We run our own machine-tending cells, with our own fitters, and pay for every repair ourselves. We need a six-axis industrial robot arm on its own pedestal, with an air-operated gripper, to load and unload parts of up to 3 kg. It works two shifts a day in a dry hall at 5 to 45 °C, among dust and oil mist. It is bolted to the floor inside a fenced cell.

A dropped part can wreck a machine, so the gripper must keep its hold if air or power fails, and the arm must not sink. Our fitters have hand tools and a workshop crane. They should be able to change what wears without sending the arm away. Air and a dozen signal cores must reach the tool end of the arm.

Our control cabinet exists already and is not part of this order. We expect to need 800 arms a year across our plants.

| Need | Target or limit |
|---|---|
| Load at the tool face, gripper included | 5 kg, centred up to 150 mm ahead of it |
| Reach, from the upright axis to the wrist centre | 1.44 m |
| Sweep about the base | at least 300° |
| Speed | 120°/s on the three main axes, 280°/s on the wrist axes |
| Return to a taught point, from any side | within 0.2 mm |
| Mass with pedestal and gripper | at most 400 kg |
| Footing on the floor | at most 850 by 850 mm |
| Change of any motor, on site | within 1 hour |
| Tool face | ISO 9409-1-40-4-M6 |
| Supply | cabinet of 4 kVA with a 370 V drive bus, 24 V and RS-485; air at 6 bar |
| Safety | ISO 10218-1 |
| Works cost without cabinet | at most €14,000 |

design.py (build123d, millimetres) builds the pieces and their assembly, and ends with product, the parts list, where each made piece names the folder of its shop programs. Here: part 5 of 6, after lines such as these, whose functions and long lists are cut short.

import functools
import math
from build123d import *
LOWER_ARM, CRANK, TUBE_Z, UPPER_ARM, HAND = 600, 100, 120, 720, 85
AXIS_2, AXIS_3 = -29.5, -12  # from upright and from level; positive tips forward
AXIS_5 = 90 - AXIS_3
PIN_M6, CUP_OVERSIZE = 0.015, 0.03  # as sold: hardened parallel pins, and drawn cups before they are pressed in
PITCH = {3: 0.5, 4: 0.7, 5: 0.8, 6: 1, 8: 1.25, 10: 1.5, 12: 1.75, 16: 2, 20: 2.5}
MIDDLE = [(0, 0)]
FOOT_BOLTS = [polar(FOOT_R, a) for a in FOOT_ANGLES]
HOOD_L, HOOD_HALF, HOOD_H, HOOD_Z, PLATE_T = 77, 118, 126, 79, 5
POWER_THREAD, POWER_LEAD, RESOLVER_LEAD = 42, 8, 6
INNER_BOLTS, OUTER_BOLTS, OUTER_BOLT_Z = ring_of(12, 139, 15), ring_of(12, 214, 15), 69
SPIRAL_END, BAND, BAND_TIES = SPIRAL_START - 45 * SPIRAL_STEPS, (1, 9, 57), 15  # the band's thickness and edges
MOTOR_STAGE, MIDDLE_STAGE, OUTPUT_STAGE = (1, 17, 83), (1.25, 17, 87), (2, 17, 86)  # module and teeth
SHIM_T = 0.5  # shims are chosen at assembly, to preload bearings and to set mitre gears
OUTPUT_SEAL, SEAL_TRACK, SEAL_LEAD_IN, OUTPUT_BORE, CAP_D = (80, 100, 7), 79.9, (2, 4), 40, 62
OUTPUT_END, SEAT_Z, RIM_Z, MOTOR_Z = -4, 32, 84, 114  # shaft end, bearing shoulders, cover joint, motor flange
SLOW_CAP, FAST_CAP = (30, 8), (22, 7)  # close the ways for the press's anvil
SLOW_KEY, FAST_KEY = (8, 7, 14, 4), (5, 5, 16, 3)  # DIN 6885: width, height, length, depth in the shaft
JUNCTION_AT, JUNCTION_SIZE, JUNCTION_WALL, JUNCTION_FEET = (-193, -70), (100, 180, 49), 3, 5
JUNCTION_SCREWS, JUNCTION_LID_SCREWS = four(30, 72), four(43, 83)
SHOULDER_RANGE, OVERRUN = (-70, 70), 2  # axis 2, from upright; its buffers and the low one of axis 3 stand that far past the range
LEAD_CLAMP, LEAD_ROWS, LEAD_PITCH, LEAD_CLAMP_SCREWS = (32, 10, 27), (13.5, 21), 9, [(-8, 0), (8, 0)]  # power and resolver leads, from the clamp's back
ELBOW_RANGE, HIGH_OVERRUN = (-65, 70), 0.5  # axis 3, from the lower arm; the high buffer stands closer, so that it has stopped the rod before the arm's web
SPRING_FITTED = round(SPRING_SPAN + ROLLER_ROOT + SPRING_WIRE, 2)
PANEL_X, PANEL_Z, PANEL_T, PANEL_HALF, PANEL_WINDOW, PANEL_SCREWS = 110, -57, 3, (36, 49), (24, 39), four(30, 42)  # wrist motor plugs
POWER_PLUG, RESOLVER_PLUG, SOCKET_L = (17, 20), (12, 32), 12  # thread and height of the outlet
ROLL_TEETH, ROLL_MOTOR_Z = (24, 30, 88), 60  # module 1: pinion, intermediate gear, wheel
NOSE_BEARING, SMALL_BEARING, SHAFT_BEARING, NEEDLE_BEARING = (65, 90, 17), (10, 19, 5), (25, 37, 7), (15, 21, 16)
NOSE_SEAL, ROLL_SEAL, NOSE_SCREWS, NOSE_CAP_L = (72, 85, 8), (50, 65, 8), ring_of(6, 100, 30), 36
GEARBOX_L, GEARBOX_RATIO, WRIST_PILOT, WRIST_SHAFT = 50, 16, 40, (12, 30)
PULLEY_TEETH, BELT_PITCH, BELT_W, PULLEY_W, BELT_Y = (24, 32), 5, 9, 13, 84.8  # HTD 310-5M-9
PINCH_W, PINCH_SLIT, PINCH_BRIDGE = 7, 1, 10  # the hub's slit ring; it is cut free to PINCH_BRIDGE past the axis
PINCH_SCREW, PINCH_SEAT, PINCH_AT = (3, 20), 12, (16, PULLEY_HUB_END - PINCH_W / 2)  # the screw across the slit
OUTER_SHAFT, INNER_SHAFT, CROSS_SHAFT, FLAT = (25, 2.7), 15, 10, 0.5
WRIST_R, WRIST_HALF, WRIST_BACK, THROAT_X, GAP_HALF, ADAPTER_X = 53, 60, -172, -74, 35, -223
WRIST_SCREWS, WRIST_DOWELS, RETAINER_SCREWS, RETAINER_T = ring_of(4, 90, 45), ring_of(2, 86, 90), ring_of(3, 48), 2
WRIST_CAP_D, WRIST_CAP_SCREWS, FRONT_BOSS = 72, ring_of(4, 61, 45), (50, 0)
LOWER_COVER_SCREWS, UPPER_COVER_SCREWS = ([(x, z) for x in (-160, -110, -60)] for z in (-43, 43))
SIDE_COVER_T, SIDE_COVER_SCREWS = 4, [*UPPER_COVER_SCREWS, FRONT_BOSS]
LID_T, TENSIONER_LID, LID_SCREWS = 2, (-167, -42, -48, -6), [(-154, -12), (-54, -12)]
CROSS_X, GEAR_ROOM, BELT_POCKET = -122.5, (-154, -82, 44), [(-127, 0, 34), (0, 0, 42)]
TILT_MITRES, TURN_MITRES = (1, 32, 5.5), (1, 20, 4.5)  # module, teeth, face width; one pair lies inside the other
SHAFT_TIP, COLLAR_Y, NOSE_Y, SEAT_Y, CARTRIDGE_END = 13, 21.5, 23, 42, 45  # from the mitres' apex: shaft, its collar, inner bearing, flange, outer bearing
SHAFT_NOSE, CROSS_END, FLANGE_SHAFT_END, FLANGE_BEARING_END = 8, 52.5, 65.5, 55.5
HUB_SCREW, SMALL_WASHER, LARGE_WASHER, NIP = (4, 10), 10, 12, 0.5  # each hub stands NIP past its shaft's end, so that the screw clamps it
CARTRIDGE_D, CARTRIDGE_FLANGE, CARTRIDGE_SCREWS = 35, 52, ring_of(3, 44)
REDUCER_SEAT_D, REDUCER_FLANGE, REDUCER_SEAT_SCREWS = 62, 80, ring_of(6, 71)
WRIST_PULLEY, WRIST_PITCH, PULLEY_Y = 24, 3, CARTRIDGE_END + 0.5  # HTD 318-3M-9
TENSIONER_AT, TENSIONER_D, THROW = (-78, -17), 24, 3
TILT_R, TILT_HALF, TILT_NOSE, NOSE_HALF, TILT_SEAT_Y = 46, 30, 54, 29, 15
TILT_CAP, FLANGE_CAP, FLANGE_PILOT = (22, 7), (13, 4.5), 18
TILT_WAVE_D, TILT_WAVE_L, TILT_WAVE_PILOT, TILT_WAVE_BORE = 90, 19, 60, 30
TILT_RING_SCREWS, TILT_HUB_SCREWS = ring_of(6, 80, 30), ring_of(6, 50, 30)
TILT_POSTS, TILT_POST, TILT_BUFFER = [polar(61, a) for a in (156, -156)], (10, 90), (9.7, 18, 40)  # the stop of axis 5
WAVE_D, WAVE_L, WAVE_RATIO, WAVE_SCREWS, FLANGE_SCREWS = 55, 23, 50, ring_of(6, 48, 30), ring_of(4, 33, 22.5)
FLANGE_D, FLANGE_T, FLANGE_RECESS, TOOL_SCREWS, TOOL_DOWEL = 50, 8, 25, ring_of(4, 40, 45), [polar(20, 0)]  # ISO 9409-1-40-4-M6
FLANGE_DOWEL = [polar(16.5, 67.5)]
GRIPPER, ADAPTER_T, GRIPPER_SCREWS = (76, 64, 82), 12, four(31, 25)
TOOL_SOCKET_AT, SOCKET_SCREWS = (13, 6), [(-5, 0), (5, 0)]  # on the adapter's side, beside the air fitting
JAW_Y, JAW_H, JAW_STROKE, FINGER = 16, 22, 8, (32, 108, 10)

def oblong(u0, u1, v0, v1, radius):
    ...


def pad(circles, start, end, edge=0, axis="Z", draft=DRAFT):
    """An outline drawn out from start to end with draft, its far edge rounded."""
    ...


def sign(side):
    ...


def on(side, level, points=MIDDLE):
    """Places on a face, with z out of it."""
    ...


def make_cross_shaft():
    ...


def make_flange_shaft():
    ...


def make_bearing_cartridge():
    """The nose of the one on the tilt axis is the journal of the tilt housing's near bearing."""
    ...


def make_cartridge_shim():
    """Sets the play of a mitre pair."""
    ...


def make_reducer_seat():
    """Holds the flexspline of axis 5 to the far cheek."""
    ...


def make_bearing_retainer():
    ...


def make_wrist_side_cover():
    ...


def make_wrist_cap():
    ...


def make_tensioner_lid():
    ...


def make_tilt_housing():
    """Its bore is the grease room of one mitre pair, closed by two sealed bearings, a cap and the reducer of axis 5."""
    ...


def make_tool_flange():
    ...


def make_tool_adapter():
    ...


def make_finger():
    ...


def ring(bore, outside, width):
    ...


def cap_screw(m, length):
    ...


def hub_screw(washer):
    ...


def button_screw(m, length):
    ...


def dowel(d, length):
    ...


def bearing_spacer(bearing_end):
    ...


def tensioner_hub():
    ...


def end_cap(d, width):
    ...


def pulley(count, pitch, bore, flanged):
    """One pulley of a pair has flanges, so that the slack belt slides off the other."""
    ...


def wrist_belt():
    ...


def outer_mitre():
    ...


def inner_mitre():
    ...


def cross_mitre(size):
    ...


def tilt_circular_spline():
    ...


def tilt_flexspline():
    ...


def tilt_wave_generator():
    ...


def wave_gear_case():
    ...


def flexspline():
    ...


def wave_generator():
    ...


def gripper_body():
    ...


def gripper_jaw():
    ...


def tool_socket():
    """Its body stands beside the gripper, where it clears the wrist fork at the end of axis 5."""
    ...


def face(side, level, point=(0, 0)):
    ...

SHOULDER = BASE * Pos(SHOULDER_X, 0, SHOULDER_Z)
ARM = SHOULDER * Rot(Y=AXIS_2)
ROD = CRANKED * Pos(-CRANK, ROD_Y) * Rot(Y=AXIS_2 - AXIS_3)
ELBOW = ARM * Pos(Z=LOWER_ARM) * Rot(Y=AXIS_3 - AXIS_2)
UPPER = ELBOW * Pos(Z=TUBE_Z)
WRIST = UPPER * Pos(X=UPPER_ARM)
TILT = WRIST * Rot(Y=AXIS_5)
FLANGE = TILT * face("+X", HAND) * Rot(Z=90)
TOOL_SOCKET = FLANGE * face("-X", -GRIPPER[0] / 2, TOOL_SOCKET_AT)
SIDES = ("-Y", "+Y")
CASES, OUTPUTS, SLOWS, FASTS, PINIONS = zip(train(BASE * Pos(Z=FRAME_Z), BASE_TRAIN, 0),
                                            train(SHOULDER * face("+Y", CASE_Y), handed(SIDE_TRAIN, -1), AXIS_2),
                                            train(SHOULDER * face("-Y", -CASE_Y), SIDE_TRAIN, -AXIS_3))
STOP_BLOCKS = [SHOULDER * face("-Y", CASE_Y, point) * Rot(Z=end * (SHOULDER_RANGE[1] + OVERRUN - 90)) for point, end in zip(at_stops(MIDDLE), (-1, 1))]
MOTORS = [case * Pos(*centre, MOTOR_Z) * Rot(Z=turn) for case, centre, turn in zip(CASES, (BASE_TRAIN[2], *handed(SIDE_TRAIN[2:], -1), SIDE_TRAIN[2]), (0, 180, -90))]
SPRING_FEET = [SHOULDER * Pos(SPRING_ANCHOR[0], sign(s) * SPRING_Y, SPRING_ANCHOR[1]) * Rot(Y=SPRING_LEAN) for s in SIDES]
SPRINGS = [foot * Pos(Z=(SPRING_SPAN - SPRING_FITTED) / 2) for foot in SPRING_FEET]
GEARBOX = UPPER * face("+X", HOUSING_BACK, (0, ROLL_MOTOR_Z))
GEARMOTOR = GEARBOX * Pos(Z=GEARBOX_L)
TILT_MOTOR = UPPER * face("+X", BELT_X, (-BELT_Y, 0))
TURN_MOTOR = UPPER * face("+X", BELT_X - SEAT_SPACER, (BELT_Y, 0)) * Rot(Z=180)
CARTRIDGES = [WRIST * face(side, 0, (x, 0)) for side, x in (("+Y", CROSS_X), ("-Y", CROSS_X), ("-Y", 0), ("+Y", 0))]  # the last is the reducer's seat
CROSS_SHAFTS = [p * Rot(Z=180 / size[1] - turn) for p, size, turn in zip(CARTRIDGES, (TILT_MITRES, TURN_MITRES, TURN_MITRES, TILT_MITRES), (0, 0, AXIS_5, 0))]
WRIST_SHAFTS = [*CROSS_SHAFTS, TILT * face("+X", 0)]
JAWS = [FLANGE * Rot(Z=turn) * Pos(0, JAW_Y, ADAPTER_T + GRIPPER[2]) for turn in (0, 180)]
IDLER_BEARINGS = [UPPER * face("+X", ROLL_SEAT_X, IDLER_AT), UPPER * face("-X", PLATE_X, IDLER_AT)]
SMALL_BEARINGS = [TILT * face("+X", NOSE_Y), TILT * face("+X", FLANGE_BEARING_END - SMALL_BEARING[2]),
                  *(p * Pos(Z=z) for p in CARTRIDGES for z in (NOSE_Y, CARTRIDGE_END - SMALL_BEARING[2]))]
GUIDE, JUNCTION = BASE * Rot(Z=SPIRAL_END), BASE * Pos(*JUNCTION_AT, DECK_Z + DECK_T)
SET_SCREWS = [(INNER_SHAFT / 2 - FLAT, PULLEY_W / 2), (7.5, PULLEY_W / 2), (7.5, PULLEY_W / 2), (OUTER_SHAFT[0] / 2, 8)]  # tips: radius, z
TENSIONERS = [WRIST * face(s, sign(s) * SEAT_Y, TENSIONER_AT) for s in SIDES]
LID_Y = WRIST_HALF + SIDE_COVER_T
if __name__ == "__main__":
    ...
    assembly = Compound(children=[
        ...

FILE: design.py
        WRIST * face("-X", WRIST_BACK) * make_bearing_retainer(),  # Bearing retainer-1
        *[WRIST * p * cap_screw(3, 8) for p in on("-X", WRIST_BACK - RETAINER_T, RETAINER_SCREWS)],  # Retainer screw
        WRIST * face("-X", CROSS_X) * outer_mitre(),  # Outer mitre gear-1
        WRIST * face("-X", CROSS_X) * inner_mitre(),  # Inner mitre gear-1
        *[p * make_bearing_cartridge() for p in CARTRIDGES[:3]],  # Bearing cartridge
        *[p * Pos(Z=SEAT_Y - SHIM_T) * make_cartridge_shim() for p in CARTRIDGES[:3]],  # Cartridge shim
        *[c * p * cap_screw(3, 10) for c in CARTRIDGES[:3] for p in on("+Z", CARTRIDGE_END, CARTRIDGE_SCREWS)],  # Cartridge screw
        CARTRIDGES[3] * make_reducer_seat(),  # Reducer seat-1
        *[WRIST * p * cap_screw(4, 10) for p in on("+Y", CARTRIDGE_END, REDUCER_SEAT_SCREWS)],  # Reducer seat screw
        *[p * make_cross_shaft() for p in CROSS_SHAFTS],  # Cross shaft
        *[p * Pos(Z=NOSE_Y + SMALL_BEARING[2]) * bearing_spacer(CARTRIDGE_END) for p in CROSS_SHAFTS],  # Cross shaft spacer
        *[p * face("-Z", SHAFT_TIP - NIP) * hub_screw(SMALL_WASHER) for p in WRIST_SHAFTS],  # Gear screw
        *[p * Pos(Z=end + NIP) * hub_screw(LARGE_WASHER) for p, end in zip(WRIST_SHAFTS, 4 * [CROSS_END] + [FLANGE_SHAFT_END])],  # Hub screw
        CROSS_SHAFTS[0] * cross_mitre(TILT_MITRES),  # Tilt mitre gear-1
        *[p * cross_mitre(TURN_MITRES) for p in (*CROSS_SHAFTS[1:3], WRIST_SHAFTS[4])],  # Turn mitre gear
        *[p * Pos(Z=PULLEY_Y) * pulley(WRIST_PULLEY, WRIST_PITCH, CROSS_SHAFT, True) for p in CROSS_SHAFTS[:2]],  # Rear wrist pulley
        *[p * Pos(Z=PULLEY_Y) * pulley(WRIST_PULLEY, WRIST_PITCH, CROSS_SHAFT, False) for p in CROSS_SHAFTS[2:]],  # Front wrist pulley
        *[WRIST * face("-Y", y) * wrist_belt() for y in (-PULLEY_Y - 2, PULLEY_Y + 2 + BELT_W)],  # Wrist belt
        *[p * Pos(X=THROW) * tensioner_hub() for p in TENSIONERS],  # Tensioner hub
        *[p * Pos(THROW, 0, 4.5) * ring(16.06, TENSIONER_D, 11) for p in TENSIONERS],  # Tensioner roller
        *[p * Pos(Z=11) * cap_screw(5, 20) for p in TENSIONERS],  # Tensioner screw
        *[WRIST * face("-Y", y) * make_wrist_side_cover() for y in (-WRIST_HALF, LID_Y)],  # Wrist side cover
        *[WRIST * face("-Y", y) * make_wrist_cap() for y in (-LID_Y, LID_Y + LID_T)],  # Wrist cap
        *[WRIST * face("-Y", y) * make_tensioner_lid() for y in (-LID_Y, LID_Y + LID_T)],  # Tensioner lid
        *[WRIST * p * button_screw(4, 12) for s in SIDES for p in on(s, sign(s) * LID_Y, SIDE_COVER_SCREWS) + on(s, sign(s) * (LID_Y + LID_T), LOWER_COVER_SCREWS)],  # Side cover screw
        *[WRIST * p * button_screw(3, 6) for s in SIDES for p in on(s, sign(s) * (LID_Y + LID_T), WRIST_CAP_SCREWS + LID_SCREWS)],  # Wrist cap screw
        *[WRIST * p * dowel(TILT_POST[0] + PIN_M6, TILT_POST[1]) for p in on("+Y", -TILT_POST[1] / 2, TILT_POSTS)],  # Tilt stop post
        *[WRIST * p * ring(*TILT_BUFFER) for p in on("+Y", 2 - TILT_HALF, TILT_POSTS)],  # Tilt buffer
        TILT * make_tilt_housing(),  # Tilt housing-1
        TILT * face("+Y", TILT_SEAT_Y) * tilt_circular_spline(),  # Tilt circular spline-1
        WRIST * face("+Y", TILT_SEAT_Y) * tilt_flexspline(),  # Tilt flexspline-1
        CROSS_SHAFTS[3] * Pos(Z=TILT_SEAT_Y) * tilt_wave_generator(),  # Tilt wave generator-1
        *[TILT * p * cap_screw(4, 20) for p in on("+Y", TILT_SEAT_Y + 12, TILT_RING_SCREWS)],  # Tilt reducer screw
        *[WRIST * p * cap_screw(4, 12) for p in on("+Y", TILT_SEAT_Y + TILT_WAVE_L + 5, TILT_HUB_SCREWS)],  # Tilt hub screw
        WRIST_SHAFTS[4] * make_flange_shaft(),  # Flange shaft-1
        TILT * face("+X", NOSE_Y + SMALL_BEARING[2]) * bearing_spacer(FLANGE_BEARING_END),  # Flange shaft spacer-1
        TILT * face("-X", TILT_CAP[1] + 2 - TILT_R) * end_cap(*TILT_CAP),  # Tilt housing cap-1
        TILT * face("+X", TILT_NOSE) * wave_gear_case(),  # Circular spline-1
        TILT * face("+X", TILT_NOSE) * wave_generator(),  # Wave generator-1
        FLANGE * Pos(Z=-FLANGE_T - WAVE_L) * flexspline(),  # Flexspline-1
        FLANGE * Pos(Z=3 - FLANGE_T - FLANGE_CAP[1]) * end_cap(*FLANGE_CAP),  # Flange cap-1
        *[TILT * p * cap_screw(3, 20) for p in on("+X", TILT_NOSE + 14, WAVE_SCREWS)],  # Reducer screw
        FLANGE * make_tool_flange(),  # Tool flange-1
        *[FLANGE * p * cap_screw(3, 10) for p in on("+Z", -3.5, FLANGE_SCREWS)],  # Flange screw
        FLANGE * Pos(*FLANGE_DOWEL[0], -FLANGE_T - 5) * dowel(3, 10),  # Flange dowel-1
        FLANGE * Pos(*TOOL_DOWEL[0], -FLANGE_T + 0.5) * dowel(6, 16),  # Tool dowel-1
        FLANGE * Pos(Z=-3) * make_tool_adapter(),  # Tool adapter-1
        *[FLANGE * p * cap_screw(6, 12) for p in on("+Z", ADAPTER_T - 7, TOOL_SCREWS)],  # Tool screw
        FLANGE * Pos(Z=ADAPTER_T) * gripper_body(),  # Gripper body-1
        *[FLANGE * p * cap_screw(5, 50) for p in on("+Z", ADAPTER_T + 40, GRIPPER_SCREWS)],  # Gripper screw
        TOOL_SOCKET * tool_socket(),  # Tool socket-1
        *[TOOL_SOCKET * p * cap_screw(3, 10) for p in on("+Z", 3, SOCKET_SCREWS)],  # Tool socket screw
        *[p * gripper_jaw() for p in JAWS],  # Gripper jaw
        *[p * face("-Y", 8 + FINGER[2], (0, 2)) * make_finger() for p in JAWS],  # Finger
        *[p * face("-Y", 8, (0, FINGER[1] - 20)) * pad(oblong(-10, 10, -20, 20, 2), 0, 2, draft=0) for p in JAWS],  # Finger pad
        *[jaw * p * cap_screw(5, 20) for jaw in JAWS for p in on("+Y", 8 + FINGER[2], [(-8, 12), (8, 12)])],  # Finger screw
    ])

    def n(name, first=1, last=None):
        """Copies of a piece by their numbers."""
        return [f"{name}-{k}" for k in range(first, (last or first) + 1)]

    def each(k, *names):
        return [f"{name}-{k}" for name in names]

    def every(count, *names):
        return [copy for name in names for copy in n(name, 1, count)]

    def inner(name, first=1, last=None):
        return n(f"{name} bearing inner ring", first, last)

    def outer(name, first=1, last=None):
        return n(f"{name} bearing outer ring", first, last)

    def both(name, k=1):
        return inner(name, k) + outer(name, k)

    def pins(name, first=1, last=None):
        return n(f"{name} dowel", first, last) + n(f"{name} diamond pin", first, last)

    def stator(name, k=1):
        return each(k, *(f"{name} {what}" for what in ("housing", "stator", "brake", "resolver")))

    def at(place, *point):
        return [round(v, 4) for v in (place * Pos(*point) if point else place).position]

    def along(place, *direction):
        return [round(v, 6) for v in ((place * Pos(*direction)).position - place.position).normalized()]

    # ------------------------------------------------------------ pieces
    WHITE, OLIVE, BLACK, TAN = "#e4e2dc paint", "#8a8562 paint", "black paint", "#b89a64 paint"
    S235, C45, GEAR_STEEL, IRON, A356, AL = "mild steel S235", "steel C45", "case-hardening steel 16MnCr5", "cast iron", "aluminium A356", "aluminium 6061-T6"
    pieces = {name: {"folder": name.lower().replace(" ", "_"), "material": material, "finish": finish} for material, finish, names in [
        (S235, OLIVE, ["Floor plate", "Pedestal side", "Pedestal end", "Pedestal top"]),
        (IRON, WHITE, ["Base", "Frame", "Deck", "Arm gear case", "Crank gear case", "Arm gear cover", "Crank gear cover"]),
        ("ductile iron", WHITE, ["Lower arm", "Parallel rod"]),
        (A356, WHITE, ["Elbow housing", "Roll gear case", "Belt cover", "Wrist fork", "Tilt housing"]),
        (A356, BLACK, ["Connector housing"]),
        ("structural steel S355", BLACK, ["Connector plate"]),
        ("structural steel S355", WHITE, ["Crank", "Hose bracket"]),
        (S235, "zinc steel", ["Stop pin"]),
        ("stainless steel 304", "stainless steel", ["Elbow shim", "Roll shim", "Cartridge shim", "Plug plate", "Bearing retainer"]),
        (S235, "blackened steel", ["Clamp ring", "Motor seat"]),
        ("galvanised steel DX51D", "zinc steel", ["Cable floor"]),
        ("PA6", "black plastic", ["Guide tube"]),
        ("steel DC01", "zinc steel", ["Diaphragm"]),
        ("FR4", "green plastic", ["Measurement board"]),
        (GEAR_STEEL, "steel", ["Output wheel", "Slow shaft", "Middle wheel", "Fast shaft", "First wheel", "Roll wheel", "Roll idler", "Roll pinion"]),
        (C45, "blackened steel", ["Locating sleeve", "Crank shaft", "Crank pin", "Rod pin", "Rod pin sleeve", "Outer shaft"]),
        (GEAR_STEEL, "blackened steel", ["Pivot sleeve"]),
        (C45, "zinc steel", ["Bearing carrier", "Stop block", "Spring roller", "Elbow pin", "Bearing cartridge", "Reducer seat", "Tool flange"]),
        ("hardened shaft steel", "steel", ["Inner shaft"]),
        ("alloy steel 42CrMo4", "steel", ["Cross shaft", "Flange shaft"]),
        ("spring steel", BLACK, ["Balancing spring"]),
        (AL, WHITE, ["Motor plate", "Tube", "Nose cap", "Wrist adapter", "Wrist side cover"]),
        ("aluminium 5052-H32", WHITE, ["Wrist cap", "Tensioner lid"]),
        (AL, TAN, ["Tool adapter"]),
        (AL, "aluminium", ["Finger", "Harness arm"]),
        ("foam", "black rubber", ["Connector gasket"]),
    ] for name in names}

    def thread(d, start, end, male=False, pitch=None):
        return {"male": male, "d": d, "pitch": pitch or PITCH[d], "from": list(start), "to": list(end)}

    def threads(d, points, start, end, **more):
        return [thread(d, (*p, start), (*p, end), **more) for p in points]

    def buy(name, what, finish="steel", material="steel", **more):
        pieces[name] = {"bought": what, "finish": finish, "material": material, **more}

    # Cap screws are class 12.9. All screws but those with a lock washer, a lock nut or an earth lug go in with medium thread locker.
    for size, names in {
        "M3x8": ["Board screw", "Retainer screw"], "M3x10": ["Flange screw", "Cartridge screw", "Tool socket screw"], "M3x20": ["Reducer screw", "Pulley clamp screw"],
        "M4x10": ["Reducer seat screw", "Plug plate screw"], "M4x12": ["Wrist motor screw", "Tilt hub screw", "Harness clamp screw"], "M4x16": ["Nose cap screw"], "M4x20": ["Tilt reducer screw", "Pinion screw"], "M4x25": ["Valve screw", "Terminal box screw"],
        "M5x6": ["Earth screw"], "M5x8": ["Clip screw"], "M5x12": ["Stop buffer screw"], "M5x16": ["Junction box screw", "Elbow pin screw", "Seat screw"], "M5x20": ["Finger screw", "Roll wheel screw", "Tensioner screw"],
        "M5x30": ["Long seat screw"], "M5x40": ["Belt cover screw"], "M5x50": ["Gripper screw"],
        "M6x12": ["Tool screw"], "M6x20": ["Carrier screw", "Cover screw", "Bracket screw", "Adapter screw", "Wrist screw"], "M6x75": ["Motor plate screw"], "M6x90": ["Connector plate screw"],
        "M8x20": ["Rod pin screw", "Deck screw", "Motor screw"], "M8x30": ["Main bearing screw"], "M8x50": ["Upper pivot screw"], "M8x60": ["Lower pivot screw"],
        "M10x25": ["Diaphragm screw"], "M10x35": ["Case screw"], "M10x60": ["Output screw"], "M12x45": ["Stop block screw"], "M20x50": ["Crank bolt"],
    }.items():
        pieces.update({name: {"bought": f"ISO4762 {size}", "finish": "blackened steel"} for name in names})
    for standard, names in {
        "ISO7380 M3x6": ["Wrist cap screw"], "ISO7380 M4x12": ["Side cover screw", "Guide tube screw", "Lead clamp screw"],
        "ISO7380 M4x10": ["Cable floor screw", "Harness arm screw", "Junction lid screw"], "ISO7380 M8x20": ["Crank pin screw", "Stop pin screw"], "ISO10642 M4x12": ["Web clamp screw"],
        "ISO4017 M16x55": ["Foot bolt"], "ISO7089 M16": ["Foot washer"], "ISO4026 M4x6": ["Set screw"], "ISO7040 M8": ["Pivot nut"], "STANDOFF M3x12": ["Standoff"],
        "ISO2338 6x16": ["Cover dowel", "Motor plate dowel", "Wrist dowel", "Tool dowel"],
        "ISO2338 8x20": ["Deck dowel", "Case dowel", "Output dowel"], "ISO2338 12x32": ["Stop block dowel"], "ISO2338 3x10": ["Flange dowel"], "ORING 76.8x2": ["Motor O-ring"],
    }.items():
        pieces.update({name: {"bought": standard} for name in names})
    pieces["Levelling bolt"] = {"bought": "ISO4017 M16x80", "finish": "blackened steel"}
    # These ball bearings are ordered greased, with two seals (2RS): the upper ones of axis 1 stand above the oil. The 6800, tight on both rings, has clearance C3.
    for name, number in {"Slow": 6204, "Fast": 6002, "Shaft": 6805, "Idler": 6900, "Small": 6800}.items():
        pieces.update({f"{name} bearing {which} ring": {"bought": f"BEARING {number}"} for which in ("inner", "outer")})
    for name, (what, grams) in {
        "Main": ("sealed crossed roller bearing 115x240x28, bolt circles of the RU178, outer ring ordered tapped", 6800), "Output": ("tapered roller bearing 32916, 80x110x20", 550),
        "Tail": ("tapered roller bearing 32910, 50x72x15", 190), "Nose": ("tapered roller bearing 32913, 65x90x17", 320),
        "Elbow": ("tapered roller bearing 32005, 25x47x15", 115), "Support": ("ball bearing 61818-2RS, 90x115x13", 280),
        "Rod": ("double-row angular contact ball bearing 3004-2RS, 20x42x16", 92),
    }.items():
        buy(f"{name} bearing inner ring", what, grams=round(0.4 * grams))
        buy(f"{name} bearing outer ring", what, grams=round(0.6 * grams))
    pieces["Main bearing outer ring"]["threads"] = threads(8, OUTER_BOLTS, 0, 22)
    BELT_SERVO = "AC servomotor 200 W 0.64 N m with resolver and 24 V brake 1.3 N m"
    GEARED_SERVO = "AC servomotor 200 W 0.64 N m with resolver, 24 V brake 1.3 N m and planetary gearbox 16:1"
    for name, what, grams in (("Base motor", "AC servomotor 800 W 2.6 N m with pinion, oil-tight shaft, resolver and 24 V brake 4 N m", 8000),
                              ("Shoulder motor", "AC servomotor 1100 W 3.5 N m with pinion, oil-tight shaft, resolver and 24 V brake 6 N m", 5800),
                              ("Gearmotor", GEARED_SERVO, 1300), ("Tilt motor", BELT_SERVO, 1300), ("Turn motor", BELT_SERVO, 1300)):
        for member, finish, material, share in (("housing", WHITE, "aluminium", 0.38), ("stator", "copper", "steel", 0.23), ("rotor", "steel", "steel", 0.25),
                                                ("brake", "blackened steel", "steel", 0.1), ("resolver", "brass", "steel", 0.04)):
            buy(f"{name} {member}", what, finish, material, grams=round(share * grams))
    buy("Gearmotor gearbox", GEARED_SERVO, "blackened steel", grams=420)
    buy("Gearmotor output", GEARED_SERVO, grams=280, threads=threads(4, MIDDLE, -WRIST_SHAFT[1], 10 - WRIST_SHAFT[1]))
    WAVE_GEAR = "strain wave reducer, flat unit size 14, 50:1, with crossed roller output bearing"
    buy("Circular spline", WAVE_GEAR, grams=200)
    buy("Flexspline", WAVE_GEAR, grams=100, threads=threads(3, FLANGE_SCREWS, WAVE_L, WAVE_L - 7))
    buy("Wave generator", WAVE_GEAR, grams=50)
    TILT_GEAR = "strain wave reducer, flat unit size 20, 50:1, with crossed roller output bearing"
    buy("Tilt circular spline", TILT_GEAR, grams=330)
    buy("Tilt flexspline", TILT_GEAR, grams=140, threads=threads(4, TILT_HUB_SCREWS, TILT_WAVE_L, TILT_WAVE_L - 8.5))
    buy("Tilt wave generator", TILT_GEAR, grams=80)
    AIR_GRIPPER = "parallel gripper: pneumatic cylinder, bore 40, 6 bar, closed by its spring and opened by air, with rack and pinion"
    buy("Gripper body", AIR_GRIPPER, TAN, "aluminium", grams=780)
    buy("Gripper jaw", AIR_GRIPPER, "blackened steel", grams=120, threads=[thread(5, (x, 8, 12), (x, -8, 12)) for x in (-8, 8)])
    for name, size, bore in (("Outer", TILT_MITRES, OUTER_SHAFT[0]), ("Tilt", TILT_MITRES, SHAFT_NOSE), ("Inner", TURN_MITRES, INNER_SHAFT), ("Turn", TURN_MITRES, SHAFT_NOSE)):
        buy(f"{name} mitre gear", f"bevel gear 1:1, module {size[0]}, {size[1]} teeth, hardened, hub finished to order with D bore {bore}")
    buy("Rear wrist pulley", "flanged timing pulley HTD 3M, 24 teeth, D bore 10")
    buy("Front wrist pulley", "timing pulley HTD 3M, 24 teeth, D bore 10")
    for name, washer in (("Gear screw", SMALL_WASHER), ("Hub screw", LARGE_WASHER)):
        buy(name, f"socket cap screw M4x10 with captive washer {washer}x1", "blackened steel", threads=threads(4, MIDDLE, 0, 1 - HUB_SCREW[1], male=True))
    buy("Outer shaft pulley", "timing pulley HTD 5M, 32 teeth, D bore 25, with a slit clamping hub finished to order", "aluminium", "aluminium",
        threads=[thread(PINCH_SCREW[0], (-PINCH_SLIT / 2, *PINCH_AT), (-PINCH_SEAT, *PINCH_AT))])
    for (name, what, material), (tip, z) in zip((("Inner shaft pulley", "timing pulley HTD 5M, 32 teeth, D bore 15", "aluminium"),
                                                 ("Tilt motor pulley", "flanged timing pulley HTD 5M, 24 teeth, keyed bore 12", "aluminium"),
                                                 ("Turn motor pulley", "flanged timing pulley HTD 5M, 24 teeth, keyed bore 12", "aluminium"),
                                                 ("Shaft collar", "set collar 25x40x14 with a boss for a bearing", "steel")), SET_SCREWS):
        buy(name, what, material, material, threads=[thread(4, (tip + 6, 0, z), (tip, 0, z))])
    for name in ("Tensioner hub", "Tensioner roller"):
        buy(name, "belt tension roller 24x11, needle bearing on an eccentric hub")

    for name, what in {"Seat spacer": "spacer 5.3x12x14", "Flange shaft spacer": "spacer sleeve 10x12x22.5", "Tilt stop post": "hardened parallel pin ISO 8734, 10x90",
                       "Low stop post": "hardened parallel pin ISO 8734, 20x60", "High stop post": "hardened parallel pin ISO 8734, 20x80",
                       "Output shim": "bearing shim ring 63x72x0.5", "Elbow Nilos ring": "Nilos ring for bearing 32005", "Bracket lock washer": "wedge lock washer pair M6",
                       "Cross shaft spacer": "ground spacer sleeve 10x12x12", "Pinion washer": "shaft end washer 4.3x16x2", "Stop pin washer": "shaft end washer 8.4x35x3",
                       "Rod pin washer": "shaft end washer 8.4x35x3", "Rod washer": "large washer ISO 7093, 8.4x24x2", "Pivot washer": "large washer ISO 7093, 8.4x24x2"}.items():
        buy(name, what)
    for size, names in {"8x20, shank 10": ["Deck", "Case"], "8x20, shank 12": ["Output"], "12x28, shank 16": ["Crank"], "6x16, shank 9": ["Cover", "Motor plate", "Wrist"]}.items():
        for name in names:
            buy(f"{name} diamond pin", f"hardened diamond locating pin {size}")
    buy("Toothed belt", "timing belt HTD 310-5M-9", "black rubber", "rubber CR")
    buy("Wrist belt", "timing belt HTD 318-3M-9", "black rubber", "rubber CR")
    for name, size in {"Output seal": OUTPUT_SEAL, "Nose seal": NOSE_SEAL, "Roll seal": ROLL_SEAL}.items():
        buy(name, "radial lip seal {}x{}x{} NBR".format(*size), "black rubber", "rubber NBR")
    buy("Sealing cap", "gearbox end cap 62x8 NBR", WHITE, "rubber NBR")
    for name, size in {"Slow shaft cap": SLOW_CAP, "Fast shaft cap": FAST_CAP}.items():
        buy(name, "gearbox end cap {}x{} NBR".format(*size), WHITE, "rubber NBR")
    buy("Harness grommet", "cable grommet 42x62x8 NBR with a face lip", "black rubber", "rubber NBR")
    buy("Bore cap", "gearbox end cap 40x7 NBR", "black rubber", "rubber NBR")
    buy("Elbow end cap", "gearbox end cap 40x7 NBR", "black rubber", "rubber NBR")
    buy("Tilt housing cap", "gearbox end cap 22x7 NBR", WHITE, "rubber NBR")
    buy("Flange cap", "gearbox end cap 13x4.5 NBR", "black rubber", "rubber NBR")
    buy("Finger pad", "self-adhesive grip pad 20x40x2 NBR", "black rubber", "rubber NBR")
    buy("Harness clamp", "stacking cable clamp for five lines of 8 to 12 mm, with a foot for two M4", "black plastic", "PA6")
    buy("Harness band", "perforated cable carrier band 48x1, PA6, cut to 1.9 m", "white plastic", "PA6", flexible=True)
    buy("Harness tie", "cable tie 4.8x200 with a flat head", "black plastic", "PA6", flexible=True)
    buy("Harness stopper", "slit multiple sealing insert 35 NBR, for five cables of 8 to 12 mm", "black rubber", "rubber NBR")
    buy("Lead clamp", "split strain relief block for six cables of 6 to 8 mm, with two M4 inserts", "black plastic", "PA6", threads=threads(4, LEAD_CLAMP_SCREWS, 0, 8))
    buy("Earth lug", "serrated ring terminal M5, 2.5 mm2", "brass", "brass")
    buy("Harness clip", "cable clip 30x17 for M5", "zinc steel")
    buy("Cable clip", "cable clip 24x11 for M5", "blackened steel")
    buy("Line tie", "cable tie 7.6x150", "black plastic", "PA6")
    buy("Long cable clip", "cable clip 24x11 for M8", "zinc steel")
    for name, size in {"Thick buffer": "20x38x22", "Tilt buffer": "10x18x40"}.items():
        buy(name, f"polyurethane buffer sleeve {size}", "grey plastic", "TPU")
    buy("Stop buffer", "polyurethane buffer block 56x36x25, 95 Shore A, with steel inserts for two M5", "grey plastic", "TPU")
    buy("Oil plug", "screw plug M12 with sealing ring", "blackened steel", threads=threads(12, MIDDLE, 0, -9, male=True))
    buy("Drain plug", "magnetic taper plug M12 with hexagon socket", "blackened steel", threads=threads(12, MIDDLE, -1, -11, male=True))
    buy("Breather", "filler and breather plug M12", "brass", "brass", threads=threads(12, MIDDLE, 0, -9, male=True))
    buy("Dipstick", "filler and breather plug M12 with dipstick", "brass", "brass", threads=threads(12, MIDDLE, 0, -9, male=True))
    for name, key in {"Slow shaft key": SLOW_KEY, "Fast shaft key": FAST_KEY}.items():
        buy(name, "parallel key DIN 6885 A {}x{}x{}".format(*key))
    buy("Needle bearing", "drawn cup needle bearing HK 1516-2RS, 15x21x16", grams=15)
    buy("Pivot bearing", "drawn cup needle bearing HK 1416-2RS, 14x20x16, greased for life", grams=13)
    buy("Thrust washer", "bronze thrust washer 15x28x1", "brass", "sintered bronze")
    buy("Small thrust washer", "bronze thrust washer 15x21x1", "brass", "sintered bronze")
    buy("Power socket", "keyed panel socket M42, 24 poles, 500 V 13 A", "aluminium", "aluminium", grams=220, threads=threads(POWER_THREAD, MIDDLE, 0, -PLATE_T - 7, male=True, pitch=1.5))
    buy("Power socket nut", "panel nut M42x1.5", "brass", "brass", threads=threads(POWER_THREAD, MIDDLE, 0, 5, pitch=1.5))
    buy("Power plug", "keyed angled plug, 24 poles, 500 V 13 A", "#c8403c plastic", "PA6", grams=380)
    buy("Signal socket", "keyed panel socket M22, 16 poles, 60 V", "zinc steel", "brass", grams=45, threads=threads(22, MIDDLE, 0, -PLATE_T - 7, male=True, pitch=1))
    buy("Air inlet", "push-in bulkhead union M22, 10 bar", "brass", "brass", grams=40, threads=threads(22, MIDDLE, 0, -PLATE_T - 7, male=True, pitch=1))
    buy("Socket nut", "panel nut M22x1", "brass", "brass", threads=threads(22, MIDDLE, 0, 5, pitch=1))
    for name, (d, _), poles, grams in (("Motor lead", POWER_PLUG, "3 poles 630 V 9 A, earth and 4 poles 60 V", 40), ("Resolver", RESOLVER_PLUG, "8 poles, screened, 30 V 2 A", 20)):
        buy(f"{name} socket", f"keyed panel socket M{d}, {poles}", "zinc steel", "brass", grams=grams, threads=threads(d, MIDDLE, -PANEL_T, 5, male=True, pitch=1))
        buy(f"{name} socket nut", f"panel nut M{d}x1", "brass", "brass", threads=threads(d, MIDDLE, 0, 4, pitch=1))
        buy(f"{name} plug", f"keyed angled plug M{d}, {poles}", "black plastic", "PA6", grams=grams)
    buy("Backup battery", "lithium backup battery 3.6 V 1.2 Ah in a fused panel holder M22 with screw cap", "black plastic", "ABS", grams=30,
        threads=threads(22, MIDDLE, 0, -PLATE_T - 7, male=True, pitch=1))
    buy("Junction box", "terminal box 100x180x52, IP65, with 15 cable glands, 48 power terminals 500 V 16 A and 36 screened signal terminals", WHITE, "aluminium", grams=900,
        threads=threads(4, JUNCTION_LID_SCREWS, JUNCTION_FEET + JUNCTION_SIZE[2], JUNCTION_FEET + JUNCTION_SIZE[2] - 10))
    buy("Junction box lid", "enclosure lid 100x180 with its seal", WHITE, "aluminium")
    buy("Air valve", "3/2 solenoid valve 24 V 2 W, 10 bar", "dark grey plastic", "aluminium", grams=70)
    buy("Terminal box", "sealed terminal box 48x40x21, 14 poles, with three cable entries", "black plastic", "PA6", grams=50)
    buy("Tool socket", "keyed socket M12, 12 poles, 30 V, in a housing with a foot for two M3", "black plastic", "PA6", grams=25)

    # ------------------------------------------------------------ bodies, joints and gearing
    def output_set(k):
        return n("Output wheel", k) + pins("Output", k) + inner("Output", k) + inner("Tail", k) + (n("Bore cap", k - 1) if k > 1 else [])

    ROTORS = ["Base motor rotor-1", *n("Shoulder motor rotor", 1, 2)]
    STATORS = [stator("Base motor"), stator("Shoulder motor", 1), stator("Shoulder motor", 2)]
    TUBS, LIDS = each(1, "Frame", "Arm gear case", "Crank gear case"), each(1, "Deck", "Arm gear cover", "Crank gear cover")
    bodies = {
        "base": ["Base-1"],
        "frame": [*TUBS, *LIDS, *sum(STATORS, []), *inner("Main"), *n("Main bearing screw", 13, 24), *n("Deck screw", 1, 12), *pins("Deck"),
                  *each(1, "Stop pin", "Stop pin washer", "Stop pin screw", "Thick buffer", "Junction box", "Harness grommet", "Guide tube", "Harness clip", "Bearing carrier", "Dipstick", "Drain plug"),
                  *every(4, "Junction box screw", "Junction lid screw"), *n("Guide tube screw", 1, 3), *each(1, "Junction box lid", "Harness stopper", "Harness arm"),
                  *n("Harness arm screw", 1, 2), "Harness clamp-2", *n("Harness clamp screw", 3, 4),
                  *n("Case screw", 1, 8), *pins("Case"), "Case dowel-2", *n("Cover screw", 1, 16), *pins("Cover", 1, 2), *n("Oil plug", 1, 2), *n("Breather", 1, 2), *n("Sealing cap", 1, 2),
                  *n("Output seal", 1, 3), *outer("Output", 1, 3), *outer("Tail", 1, 3), *outer("Slow", 1, 6), *outer("Fast", 1, 6), *n("Motor O-ring", 1, 3),
                  *n("Motor screw", 1, 12), *every(2, "Stop block", "Stop block dowel"), *every(4, "Stop block screw", "Stop buffer screw"),
                  *n("Carrier screw", 1, 6), *inner("Support"), *n("Pivot sleeve", 1, 2), *n("Spring roller", 1, 2), *n("Pivot bearing", 1, 2),
                  *n("Pivot washer", 1, 2), *n("Pivot nut", 1, 2), *n("Lower pivot screw", 1, 2), *n("Cable clip", 1, 3), *n("Clip screw", 1, 3), "Clip screw-5", "Harness clip-3", "Clip screw-7", *n("Line tie", 1, 2),
                  *n("Stop buffer", 1, 2), *every(3, "Output shim", "Slow shaft cap", "Fast shaft cap"), *n("Earth lug", 3, 4), *n("Earth screw", 3, 4)],
        "lower arm": ["Lower arm-1", "Earth lug-5", "Earth screw-5", *n("Elbow end cap", 1, 2), *output_set(2), *n("Output screw", 1, 8), *outer("Support"), *outer("Elbow", 1, 2),
                      *n("Pivot sleeve", 3, 4), *n("Spring roller", 3, 4), *n("Pivot bearing", 3, 4), *n("Pivot washer", 3, 4), *n("Upper pivot screw", 1, 2), "Long cable clip-1", "Harness clip-2", "Clip screw-6",
                      "Low stop post-1", "High stop post-1", *n("Thick buffer", 2, 3), "Lead clamp-1", *n("Web clamp screw", 1, 2)],
        "crank": [*each(1, "Crank", "Crank shaft", "Crank bolt", "Crank pin", "Rod washer", "Crank pin screw"), *output_set(3), *n("Output screw", 9, 16),
                  "Crank diamond pin-1", *inner("Rod")],
        "rod": ["Parallel rod-1", *outer("Rod", 1, 2)],
        "upper arm": [*each(1, "Elbow housing", "Roll gear case", "Motor plate", "Belt cover", "Hose bracket", "Air valve", "Rod pin", "Rod pin sleeve", "Rod pin screw",
                            "Nose cap", "Nose seal", "Roll seal", "Plug plate", "Gearmotor gearbox"), "Rod pin washer-1", *inner("Rod", 2), *n("Elbow pin", 1, 2), *n("Elbow pin screw", 1, 8),
                      *inner("Elbow", 1, 2), *n("Motor plate screw", 1, 4), *pins("Motor plate", 1, 2), *n("Belt cover screw", 1, 4), *n("Bracket screw", 1, 2),
                      *n("Valve screw", 1, 2), "Terminal box-1", *n("Terminal box screw", 1, 2), *n("Toothed belt", 1, 2), *stator("Gearmotor"), *stator("Tilt motor"), *stator("Turn motor"), "Cable clip-4", "Clip screw-4",
                      *n("Wrist motor screw", 1, 12), *outer("Nose"), *outer("Tail", 4), *n("Nose cap screw", 1, 6), *outer("Shaft"), *outer("Idler", 1, 2),
                      *every(2, "Elbow shim", "Elbow Nilos ring", "Motor seat", "Bracket lock washer"), "Lead clamp-2", *n("Lead clamp screw", 1, 2),
                      *every(3, "Motor lead socket", "Motor lead socket nut", "Motor lead plug", "Resolver socket", "Resolver socket nut", "Resolver plug"),
                      *every(4, "Plug plate screw", "Seat screw", "Long seat screw", "Seat spacer")],
        "tube": [*each(1, "Tube", "Roll wheel", "Roll shim", "Wrist adapter", "Wrist fork", "Wrist diamond pin", "Bearing retainer", "Reducer seat", "Tilt flexspline"),
                 *inner("Nose"), *inner("Tail", 4), *outer("Shaft", 2), *inner("Shaft", 3), *outer("Small", 3, 10), *n("Roll wheel screw", 1, 8), *n("Wrist screw", 1, 4),
                 *every(2, "Wrist dowel", "Wrist side cover", "Wrist cap", "Tensioner lid", "Wrist belt", "Tensioner hub", "Tensioner roller", "Tensioner screw", "Tilt stop post", "Tilt buffer"),
                 *every(3, "Bearing cartridge", "Cartridge shim", "Retainer screw"), *every(6, "Adapter screw", "Reducer seat screw", "Tilt hub screw"),
                 *n("Cartridge screw", 1, 9), *n("Wrist cap screw", 1, 12), *n("Side cover screw", 1, 14)],
        "tilt housing": [*each(1, "Tilt housing", "Tilt housing cap", "Tilt circular spline", "Circular spline"), *outer("Shaft", 3), *outer("Small", 1, 2), *every(6, "Tilt reducer screw", "Reducer screw")],
        "flange": [*each(1, "Tool flange", "Flexspline", "Flange cap", "Flange dowel", "Tool dowel", "Tool adapter", "Gripper body", "Tool socket"), *n("Tool socket screw", 1, 2), *every(4, "Flange screw", "Tool screw", "Gripper screw")],
        "near jaw": ["Gripper jaw-1", "Finger-1", "Finger pad-1", *n("Finger screw", 1, 2)],
        "far jaw": ["Gripper jaw-2", "Finger-2", "Finger pad-2", *n("Finger screw", 3, 4)],
    }
    UP, DOWN, FAR, NEAR, BEHIND = [0, 0, 1], [0, 0, -1], [0, 1, 0], [0, -1, 0], [-1, 0, 0]
    FORE, AFT, BELOW, TOOL_WAY = along(UPPER, 1, 0, 0), along(UPPER, -1, 0, 0), along(UPPER, 0, 0, -1), along(FLANGE, 0, 0, 1)

    def joint(name, carrier, body, place, axis, travel=None, drawn=0, kind="hinge", **more):
        return {"name": name, "type": kind, "on": carrier, "moves": body, "at": at(place), "axis": axis,
                **({"range": [end - drawn for end in travel]} if travel else {}), **more}

    # Axis 3 is the angle at the elbow. Its motor turns the crank, which stands at the sum of axes 2 and 3.
    joints = [
        joint("axis 1", "base", "frame", CASES[0], UP, (-170, 170)),
        joint("axis 2", "frame", "lower arm", SHOULDER, FAR, SHOULDER_RANGE, AXIS_2),
        joint("axis 3", "lower arm", "upper arm", ELBOW, FAR, ELBOW_RANGE, AXIS_3 - AXIS_2),
        joint("crank", "frame", "crank", SHOULDER, FAR),
        joint("rod eye", "crank", "rod", ROD, FAR),
        joint("axis 4", "upper arm", "tube", UPPER, FORE, (-150, 150)),
        joint("axis 5", "tube", "tilt housing", WRIST, FAR, (-115, 115), AXIS_5),
        joint("axis 6", "tilt housing", "flange", FLANGE, TOOL_WAY, (-300, 300)),
        *(joint(name, "flange", body, jaw, along(jaw, 0, 1, 0), (-JAW_STROKE / 2, JAW_STROKE / 2), kind="slide")
          for name, body, jaw in zip(("grip", "far grip"), ("near jaw", "far jaw"), JAWS)),
    ]
    loops = [{"between": ["rod", "upper arm"], "at": at(ROD, 0, 0, LOWER_ARM), "axis": FAR}]
    couples = [{"follows": "far grip", "drive": "grip", "ratio": 1, "between": ["Gripper jaw-2", "Gripper jaw-1"], "unit": True}]

    def geared(name, copies, carrier, place, axis, drive, ratio, between, **more):
        """A shaft that another joint turns."""
        bodies[name] = copies
        joints.append(joint(name, carrier, name, place, axis))
        couples.append({"follows": name, "drive": drive, "ratio": ratio, "between": between, **more})

    for k, output, axis in ((1, "axis 1", UP), (2, "axis 2", FAR), (3, "crank", FAR)):
        last, middle, first = (stage[2] / stage[1] for stage in (OUTPUT_STAGE, MIDDLE_STAGE, MOTOR_STAGE))
        geared(f"slow shaft {k}", each(k, "Slow shaft", "Middle wheel", "Slow shaft key") + inner("Slow", 2 * k - 1, 2 * k), "frame", SLOWS[k - 1] * Pos(Z=SEAT_Z), axis,
               output, last if k == 1 else -last, each(k, "Slow shaft", "Output wheel"))
        geared(f"fast shaft {k}", each(k, "Fast shaft", "First wheel", "Fast shaft key") + inner("Fast", 2 * k - 1, 2 * k), "frame", FASTS[k - 1] * Pos(Z=SEAT_Z), axis,
               f"slow shaft {k}", -middle, each(k, "Fast shaft", "Middle wheel"))
        geared(f"rotor {k}", [ROTORS[k - 1]], "frame", MOTORS[k - 1], axis, f"fast shaft {k}", -first, [ROTORS[k - 1], f"First wheel-{k}"])
    # A mitre gear's angle counts against the link that its mate runs in.
    # Each wrist train is coupled to its own axis; rolling also turns motors 5 and 6, and tilting motor 6
    BELT_RATIO = PULLEY_TEETH[1] / PULLEY_TEETH[0]
    geared("roll idler", ["Roll idler-1", *inner("Idler", 1, 2)], "upper arm", IDLER_BEARINGS[0], FORE, "axis 4", -ROLL_TEETH[2] / ROLL_TEETH[1], each(1, "Roll idler", "Roll wheel"))
    geared("roll pinion", each(1, "Roll pinion", "Gearmotor output", "Pinion washer", "Pinion screw"), "upper arm", GEARBOX, FORE, "roll idler", -ROLL_TEETH[1] / ROLL_TEETH[0], each(1, "Roll pinion", "Roll idler"))
    geared("rotor 4", ["Gearmotor rotor-1"], "upper arm", GEARMOTOR, FORE, "roll pinion", GEARBOX_RATIO, each(1, "Gearmotor rotor", "Gearmotor output"), unit=True)

    def cross_shaft(name, k, wheel, pulley_copy, drive, ratio, between, against="tube", **more):
        copies = [f"Cross shaft-{k}", wheel, pulley_copy, *each(k, "Cross shaft spacer", "Gear screw", "Hub screw"), *inner("Small", 2 * k + 1, 2 * k + 2)]
        geared(name, copies, against, SMALL_BEARINGS[2 * k], FAR, drive, ratio, between, **more)

    cross_shaft("tilt input", 4, "Tilt wave generator-1", "Front wrist pulley-2", "axis 5", WAVE_RATIO + 1, each(1, "Tilt wave generator", "Tilt circular spline"), unit=True)
    cross_shaft("tilt cross shaft", 1, "Tilt mitre gear-1", "Rear wrist pulley-1", "tilt input", 1, ["Rear wrist pulley-1", "Front wrist pulley-2"], belt="Wrist belt-2")
    geared("outer shaft", [*each(1, "Outer shaft", "Outer shaft pulley", "Outer mitre gear", "Shaft collar", "Pulley clamp screw"), "Set screw-4", *n("Needle bearing", 1, 2), *inner("Shaft", 1, 2)],
           "tube", UPPER, FORE, "tilt cross shaft", 1, each(1, "Outer mitre gear", "Tilt mitre gear"))
    geared("rotor 5", ["Tilt motor rotor-1", "Tilt motor pulley-1", "Set screw-2"], "upper arm", TILT_MOTOR, FORE, "outer shaft", BELT_RATIO, each(1, "Tilt motor pulley", "Outer shaft pulley"), belt="Toothed belt-1")
    geared("flange shaft", ["Flange shaft-1", "Wave generator-1", "Turn mitre gear-3", "Flange shaft spacer-1", *each(5, "Gear screw", "Hub screw"), *inner("Small", 1, 2)], "tilt housing", SMALL_BEARINGS[1], TOOL_WAY,
           "axis 6", -WAVE_RATIO, each(1, "Wave generator", "Flexspline"), unit=True)
    cross_shaft("turn input", 3, "Turn mitre gear-2", "Front wrist pulley-1", "flange shaft", 1, n("Turn mitre gear", 2, 3), "tilt housing")
    cross_shaft("turn cross shaft", 2, "Turn mitre gear-1", "Rear wrist pulley-2", "turn input", 1, ["Rear wrist pulley-2", "Front wrist pulley-1"], belt="Wrist belt-1")
    geared("inner shaft", [*each(1, "Inner shaft", "Inner shaft pulley", "Inner mitre gear", "Thrust washer", "Small thrust washer"), "Set screw-1"], "tube", UPPER, FORE,
           "turn cross shaft", -1, each(1, "Inner mitre gear", "Turn mitre gear"))
    geared("rotor 6", ["Turn motor rotor-1", "Turn motor pulley-1", "Set screw-3"], "upper arm", TURN_MOTOR, FORE, "inner shaft", BELT_RATIO, each(1, "Turn motor pulley", "Inner shaft pulley"), belt="Toothed belt-2")
    # The hooks swing with their rollers, and the springs work from 359 to 533 mm and 25 to 540 N; the ends are given as fixed points
    springs = [{"copy": f"Balancing spring-{k}", "from": ["frame", at(place)], "to": ["lower arm", at(place, 0, 0, SPRING_FITTED)]} for k, place in enumerate(SPRINGS, 1)]

    # ------------------------------------------------------------ joins
    joins = [[wall, other, "weld"] for wall in n("Pedestal side", 1, 2) + n("Pedestal end", 1, 2) for other in ("Floor plate-1", "Pedestal top-1")]  # MAG fillet welds
    joins += [[side, end, "weld"] for side in n("Pedestal side", 1, 2) for end in n("Pedestal end", 1, 2)]
    joins += [[*each(k, "Finger pad", "Finger"), "glue"] for k in (1, 2)]
    joins += [[gasket, "Connector housing-1", "glue"] for gasket in n("Connector gasket", 1, 2)]  # self-adhesive
    joins += [[f"{which} mitre gear-1", f"{which} shaft-1", "glue"] for which in ("Outer", "Inner")]  # slid onto their flats with retaining compound
    joins += [["Outer shaft pulley-1", "Outer shaft-1", "clamp"]]  # pushed up to the end of the flat; its screw is tightened to 1 N m
    joins += [["Harness clamp-1", "Harness band-1", "clamp"], *([tie, "Harness band-1", "tie"] for tie in n("Harness tie", 1, BAND_TIES))]

    # Seals, end caps, grommets, keys and round dowels are drawn at the size of their seats, without their oversize
    # Bearing seats are transition fits against a shoulder; the stop posts also get retaining compound
    # The three main gearboxes run in oil, with anaerobic sealant in their joint faces; the tail bearing of axis 1, the roll gears and the wrist's two gear rooms are greased
    def pressed(holder, *copies):
        joins.extend([copy, holder, "press"] for copy in copies)

    for k, (tub, lid) in enumerate(zip(TUBS, LIDS), 1):
        pressed(tub, *each(k, "Output seal", "Slow shaft cap", "Fast shaft cap"), *outer("Output", k), *outer("Slow", 2 * k - 1), *outer("Fast", 2 * k - 1))
        pressed(lid, *outer("Tail", k))
        pressed(*output_set(k))
        pressed(*bodies[f"slow shaft {k}"])
        pressed(*bodies[f"fast shaft {k}"])
    for shaft in ("roll idler", "rod"):
        pressed(*bodies[shaft])
    pressed("Outer shaft-1", *n("Needle bearing", 1, 2))
    pressed("Outer shaft-1", *inner("Shaft", 1, 2))  # push fits: the collar locates the front ring and the rear one floats
    pressed("Flange shaft-1", *inner("Small", 1, 2))
    for k in (1, 2):
        pressed(TUBS[k], *pins("Cover", k))
        pressed(LIDS[k], f"Sealing cap-{k}")
        pressed(f"Elbow pin-{k}", *inner("Elbow", k))
        pressed(f"Tilt stop post-{k}", "Wrist fork-1", f"Tilt buffer-{k}")
    for k, holder in enumerate([*n("Bearing cartridge", 1, 3), "Reducer seat-1"], 1):
        pressed(holder, *outer("Small", 2 * k + 1, 2 * k + 2))
        pressed(f"Cross shaft-{k}", *inner("Small", 2 * k + 1, 2 * k + 2))
    for k in range(1, 5):
        pressed(*each(k, "Spring roller", "Pivot bearing"))
    pressed("Connector plate-1", *n("Standoff", 1, 4))
    for pair in (each(1, "Power socket", "Power plug"), *(each(k, f"{lead} socket", f"{lead} plug") for lead in ("Motor lead", "Resolver") for k in (1, 2, 3))):
        pressed(*pair)  # pushed on and held by the plug's own locking ring
    pressed("Frame-1", *pins("Deck"))
    pressed("Deck-1", "Harness grommet-1", *pins("Case"), "Case dowel-2")
    pressed("Stop pin-1", "Thick buffer-1")
    pressed("Guide tube-1", "Harness stopper-1")
    pressed("Low stop post-1", "Lower arm-1", "Thick buffer-2")
    pressed("High stop post-1", "Lower arm-1", "Thick buffer-3")
    pressed("Arm gear case-1", *n("Stop block dowel", 1, 2))
    pressed("Bearing carrier-1", *inner("Support"))
    pressed("Lower arm-1", *outer("Elbow", 1, 2), *n("Elbow end cap", 1, 2))
    pressed("Crank shaft-1", "Crank diamond pin-1")
    pressed("Crank pin-1", "Crank-1", *inner("Rod"))
    pressed("Rod pin-1", *inner("Rod", 2))
    pressed("Elbow housing-1", "Rod pin-1", *outer("Nose"), *pins("Motor plate", 1))
    pressed("Roll gear case-1", "Roll seal-1", *outer("Tail", 4), *pins("Motor plate", 2))
    pressed("Motor plate-1", *outer("Shaft"))
    pressed("Nose cap-1", "Nose seal-1")
    pressed("Tube-1", "Wrist dowel-1", *inner("Nose"), *inner("Tail", 4))
    pressed("Wrist fork-1", *outer("Shaft", 2), "Wrist dowel-2", "Wrist diamond pin-1")
    pressed("Tilt housing-1", "Tilt housing cap-1", *outer("Shaft", 3), *outer("Small", 1, 2))
    pressed("Bearing cartridge-3", *inner("Shaft", 3))
    pressed("Flexspline-1", "Flange dowel-1", "Flange cap-1")
    pressed("Tool flange-1", "Tool dowel-1")

    # ------------------------------------------------------------ order of assembly
    # The cup and cone of each tapered bearing go in apart, and the harness is drawn in before cable floor, plug plate and connector panel close
    def put(copies, side=None, travel=120):
        return {"put": [copies] if isinstance(copies, str) else copies, **({"from": side, "travel": travel} if side else {})}

    def aside(name, *work):
        return {"group": name, "steps": list(work)}

    def back(side):
        return [-v for v in side]

    def gear_train(k):
        """Fills a gear case from its open side, over anvils that stand through its floor, and closes it."""
        out, work = along(CASES[k - 1], 0, 0, 1), []
        for speed, wheel, place, side in (("Slow", "Middle wheel", SLOWS[k - 1], back(out)), ("Fast", "First wheel", FASTS[k - 1], out)):
            work.append(aside(f"{speed} set {k}", put(f"{speed} shaft-{k}"), put(f"{speed} shaft key-{k}", along(place, 1, 0, 0), 30), put(f"{wheel}-{k}", side, 60)))
        work.append(aside(f"Output set {k}", put(f"Output wheel-{k}"), put(f"Tail bearing inner ring-{k}", out, 30),
                          put(pins("Output", k), back(out), 30)))
        work.append(aside(f"Lid set {k}", put(LIDS[k - 1]), put(f"Output shim-{k}", back(out), 40),
                          put(f"Tail bearing outer ring-{k}", back(out), 40)))  # a tapered roller bearing's cup is pressed in on its own
        dowels = pins("Deck") if k == 1 else pins("Cover", k - 1)
        screws = n("Deck screw", 1, 12) if k == 1 else n("Cover screw", 8 * k - 15, 8 * k - 8) + each(k - 1, "Oil plug", "Breather")
        return [*work, put(TUBS[k - 1]), put(dowels, out, 30),
                put(both("Output", k), out), put(both("Slow", 2 * k - 1), out), put(both("Fast", 2 * k - 1), out), put(f"@Slow set {k}", out), put(f"@Output set {k}", out),
                put(f"@Fast set {k}", out), put(both("Slow", 2 * k), out), put(both("Fast", 2 * k), out), put(f"@Lid set {k}", out, 60), put(screws, out, 90),
                put(each(k, "Output seal", "Slow shaft cap", "Fast shaft cap"), back(out), 40)]

    def main_motor(k):
        out = along(CASES[k - 1], 0, 0, 1)
        return [aside(f"Motor {k}", put([*STATORS[k - 1], ROTORS[k - 1]]), put(f"Motor O-ring-{k}", back(out), 60)),
                put(f"@Motor {k}", out, 320), put(n("Motor screw", 4 * k - 3, 4 * k), out, 300)]

    def belt_motor(k, name):
        return aside(name, put(f"Motor seat-{k}"), put([*stator(name), f"{name} rotor-1"], FORE, 60), put(n("Wrist motor screw", 4 * k + 1, 4 * k + 4), FORE, 160),
                     put(f"{name} pulley-1", AFT), put(f"Set screw-{k + 1}", back(BELOW)))

    def cartridge_unit(name, holder, k, out):
        """The second bearing is pushed home on both its rings at once. The reducer's shaft goes in without a gear."""
        shaft, wheel, pulley_copy = bodies[name][:3]
        stack = (both("Small", 2 * k + 1), f"Cross shaft spacer-{k}", holder, both("Small", 2 * k + 2), pulley_copy, f"Hub screw-{k}")
        nose = (wheel, f"Gear screw-{k}", f"Cartridge shim-{k}") if k < 4 else ()
        return aside(name, put(shaft), *(put(copy, out, 60) for copy in stack), *(put(copy, back(out), 60) for copy in nose))

    def close_cheek(k, out):
        return [{"put": [f"Wrist belt-{k}"], "in_place": "wound"}, put(each(k, "Tensioner hub", "Tensioner roller"), out), put(f"Tensioner screw-{k}", out), put(f"Wrist side cover-{k}", out),
                put(each(k, "Wrist cap", "Tensioner lid"), out), put(n("Wrist cap screw", 6 * k - 5, 6 * k) + n("Side cover screw", 7 * k - 6, 7 * k), out)]

    def spring_unit(k, out):
        up, behind = along(SPRING_FEET[k - 1], 0, 0, 1), along(SPRING_FEET[k - 1], -1, 0, 0)
        rollers = [{"put": [f"@Roller {j}"], "path": [[rise * v for v in up], [60 * v for v in out]]} for j, rise in ((k, 7), (k + 2, -7))]
        return [*(aside(f"Roller {j}", put(f"Spring roller-{j}"), put(f"Pivot bearing-{j}", out, 30)) for j in (k, k + 2)),
                aside(f"Spring unit {k}", put(f"Balancing spring-{k}"), *rollers, put(f"Pivot sleeve-{k}", out, 40), put(f"Pivot sleeve-{k + 2}", back(out), 40)),
                put(f"@Spring unit {k}", back(behind), 200), put(f"Pivot washer-{k}", back(behind), 250), put(f"Pivot nut-{k}", back(behind), 250), put(f"Lower pivot screw-{k}", out, 200),
                put(f"Pivot washer-{k + 2}", out), *([put("Long cable clip-1", out)] if out == NEAR else []), put(f"Upper pivot screw-{k}", out)]

    order = [
        put("Floor plate-1"), put(n("Pedestal side", 1, 2), UP), put(n("Pedestal end", 1, 2), UP, 300), put("Pedestal top-1", UP),
        put(n("Levelling bolt", 1, 8), UP, 320), put(n("Locating sleeve", 1, 2), UP),
        aside("Turntable", *gear_train(1), put(both("Main"), DOWN), put(n("Main bearing screw", 13, 24), DOWN), put("Diaphragm-1", DOWN), put("Clamp ring-1", DOWN),
              put(n("Diaphragm screw", 1, 8), DOWN), put("Stop pin-1", DOWN, 160), put("Stop pin washer-1", UP), put("Stop pin screw-1", UP), put("Thick buffer-1", DOWN), put("Drain plug-1", NEAR),
              put("Harness grommet-1", UP), put("Guide tube-1", UP, 180), put(n("Guide tube screw", 1, 3), UP), put("Harness arm-1", DOWN),
              *(put(f"Harness arm screw-{k}", along(GUIDE, 0, s, 0)) for k, s in ((1, -1), (2, 1))), put("Base-1", DOWN), put(n("Main bearing screw", 1, 12), DOWN),
              put(n("Harness clamp", 1, 2), DOWN), put(n("Harness clamp screw", 1, 4), DOWN), {"put": ["Harness band-1"], "in_place": "wound"}, {"put": n("Harness tie", 1, BAND_TIES), "in_place": "tied"},
              put("Harness stopper-1", UP), put("Cable floor-1", DOWN), put(n("Cable floor screw", 1, 3), DOWN)),
        put("@Turntable", UP), put(n("Foot washer", 1, 3), UP, 100),
        *({"put": [f"Foot bolt-{k}"], "path": [[0, 0, 70], [x, y, 0]]} for k, (x, y) in enumerate(FOOT_BOLTS, 1)),
        put(["Junction box-1", *n("Cable clip", 1, 2), "Harness clip-1", "Harness clip-3", *n("Earth lug", 3, 4)], UP),
        put(n("Junction box screw", 1, 4) + n("Clip screw", 1, 2) + n("Clip screw", 5) + n("Clip screw", 7) + n("Earth screw", 3, 4), UP),
        put(pins("Case"), FAR, 160), put("Case dowel-2", NEAR, 160),
        *(aside(f"Stop {k}", put(f"Stop block-{k}"), put(f"Stop buffer-{k}", along(place, 0, -1, 0)), put(n("Stop buffer screw", 2 * k - 1, 2 * k), along(place, 0, -1, 0)))
          for k, place in enumerate(STOP_BLOCKS, 1)),
        aside("Arm gearbox", *gear_train(2), put(n("Stop block dowel", 1, 2), NEAR), put("@Stop 1", NEAR), put("@Stop 2", NEAR), put(n("Stop block screw", 1, 4), NEAR)),
        put("@Arm gearbox", FAR, 200), put(n("Case screw", 1, 4), FAR, 160),
        aside("Lower arm", put("Lower arm-1"), put(both("Elbow", 1), NEAR), put(both("Elbow", 2), FAR),
              put(n("Thick buffer", 2, 3), along(ARM, -1, 0, 0)), put(each(1, "Low stop post", "High stop post"), NEAR),
              *(put(copy, along(ARM, 1, 0, 0)) for copy in ("Harness clip-2", "Clip screw-6", "Earth lug-5", "Earth screw-5")),
              put("Lead clamp-1", along(ARM, 0, 0, 1), 220), put(n("Web clamp screw", 1, 2), along(ARM, -1, 0, 0))),
        put("@Lower arm", NEAR, 300), put(n("Output screw", 1, 8), NEAR, 250),
        aside("Rod", put("Parallel rod-1"), put(both("Rod", 1), FAR), put(both("Rod", 2), NEAR)),
        aside("Linkage", put("Crank-1"), put("Crank pin-1", FAR), put("@Rod", FAR), put("Rod washer-1", FAR), put("Crank pin screw-1", FAR)),
        aside("Pinned shaft", put("Crank shaft-1"), put("Crank diamond pin-1", FAR)), aside("Carrier", put("Bearing carrier-1"), put(both("Support"), FAR)),
        aside("Crank gearbox", *gear_train(3), put("@Pinned shaft", FAR), put(n("Output screw", 9, 16), FAR), put("@Carrier", FAR), put(n("Carrier screw", 1, 6), FAR)),
        put("@Crank gearbox", NEAR, 250), put(n("Case screw", 5, 8), NEAR, 160),
        {"put": ["@Linkage"], "path": [[0, 14, 0], [140 * v for v in along(ARM, -1, 0, 0)], [-300, 0, 120]]}, put("Crank bolt-1", NEAR, 220),
        put("Bore cap-1", FAR), put("Bore cap-2", NEAR), put("Sealing cap-1", FAR), put("Sealing cap-2", NEAR),
        *main_motor(1), *main_motor(2), *main_motor(3), put("Cable clip-3", NEAR), put("Clip screw-3", NEAR),
        aside("Gearmotor", put(stator("Gearmotor") + each(1, "Gearmotor rotor", "Gearmotor gearbox", "Gearmotor output")), put("Roll pinion-1", AFT), put("Pinion washer-1", AFT), put("Pinion screw-1", AFT)),
        aside("Roll gearbox", put("Roll gear case-1"), put("Roll seal-1", FORE), put(both("Tail", 4), AFT), put(pins("Motor plate", 2), AFT),
              put("@Gearmotor", FORE, 60), put(n("Wrist motor screw", 1, 4), FORE, 220)),
        aside("Back plate", put("Motor plate-1"), put(both("Shaft", 1), FORE)),
        aside("Idler", put("Roll idler-1"), put(both("Idler", 1), FORE), put(both("Idler", 2), AFT)),
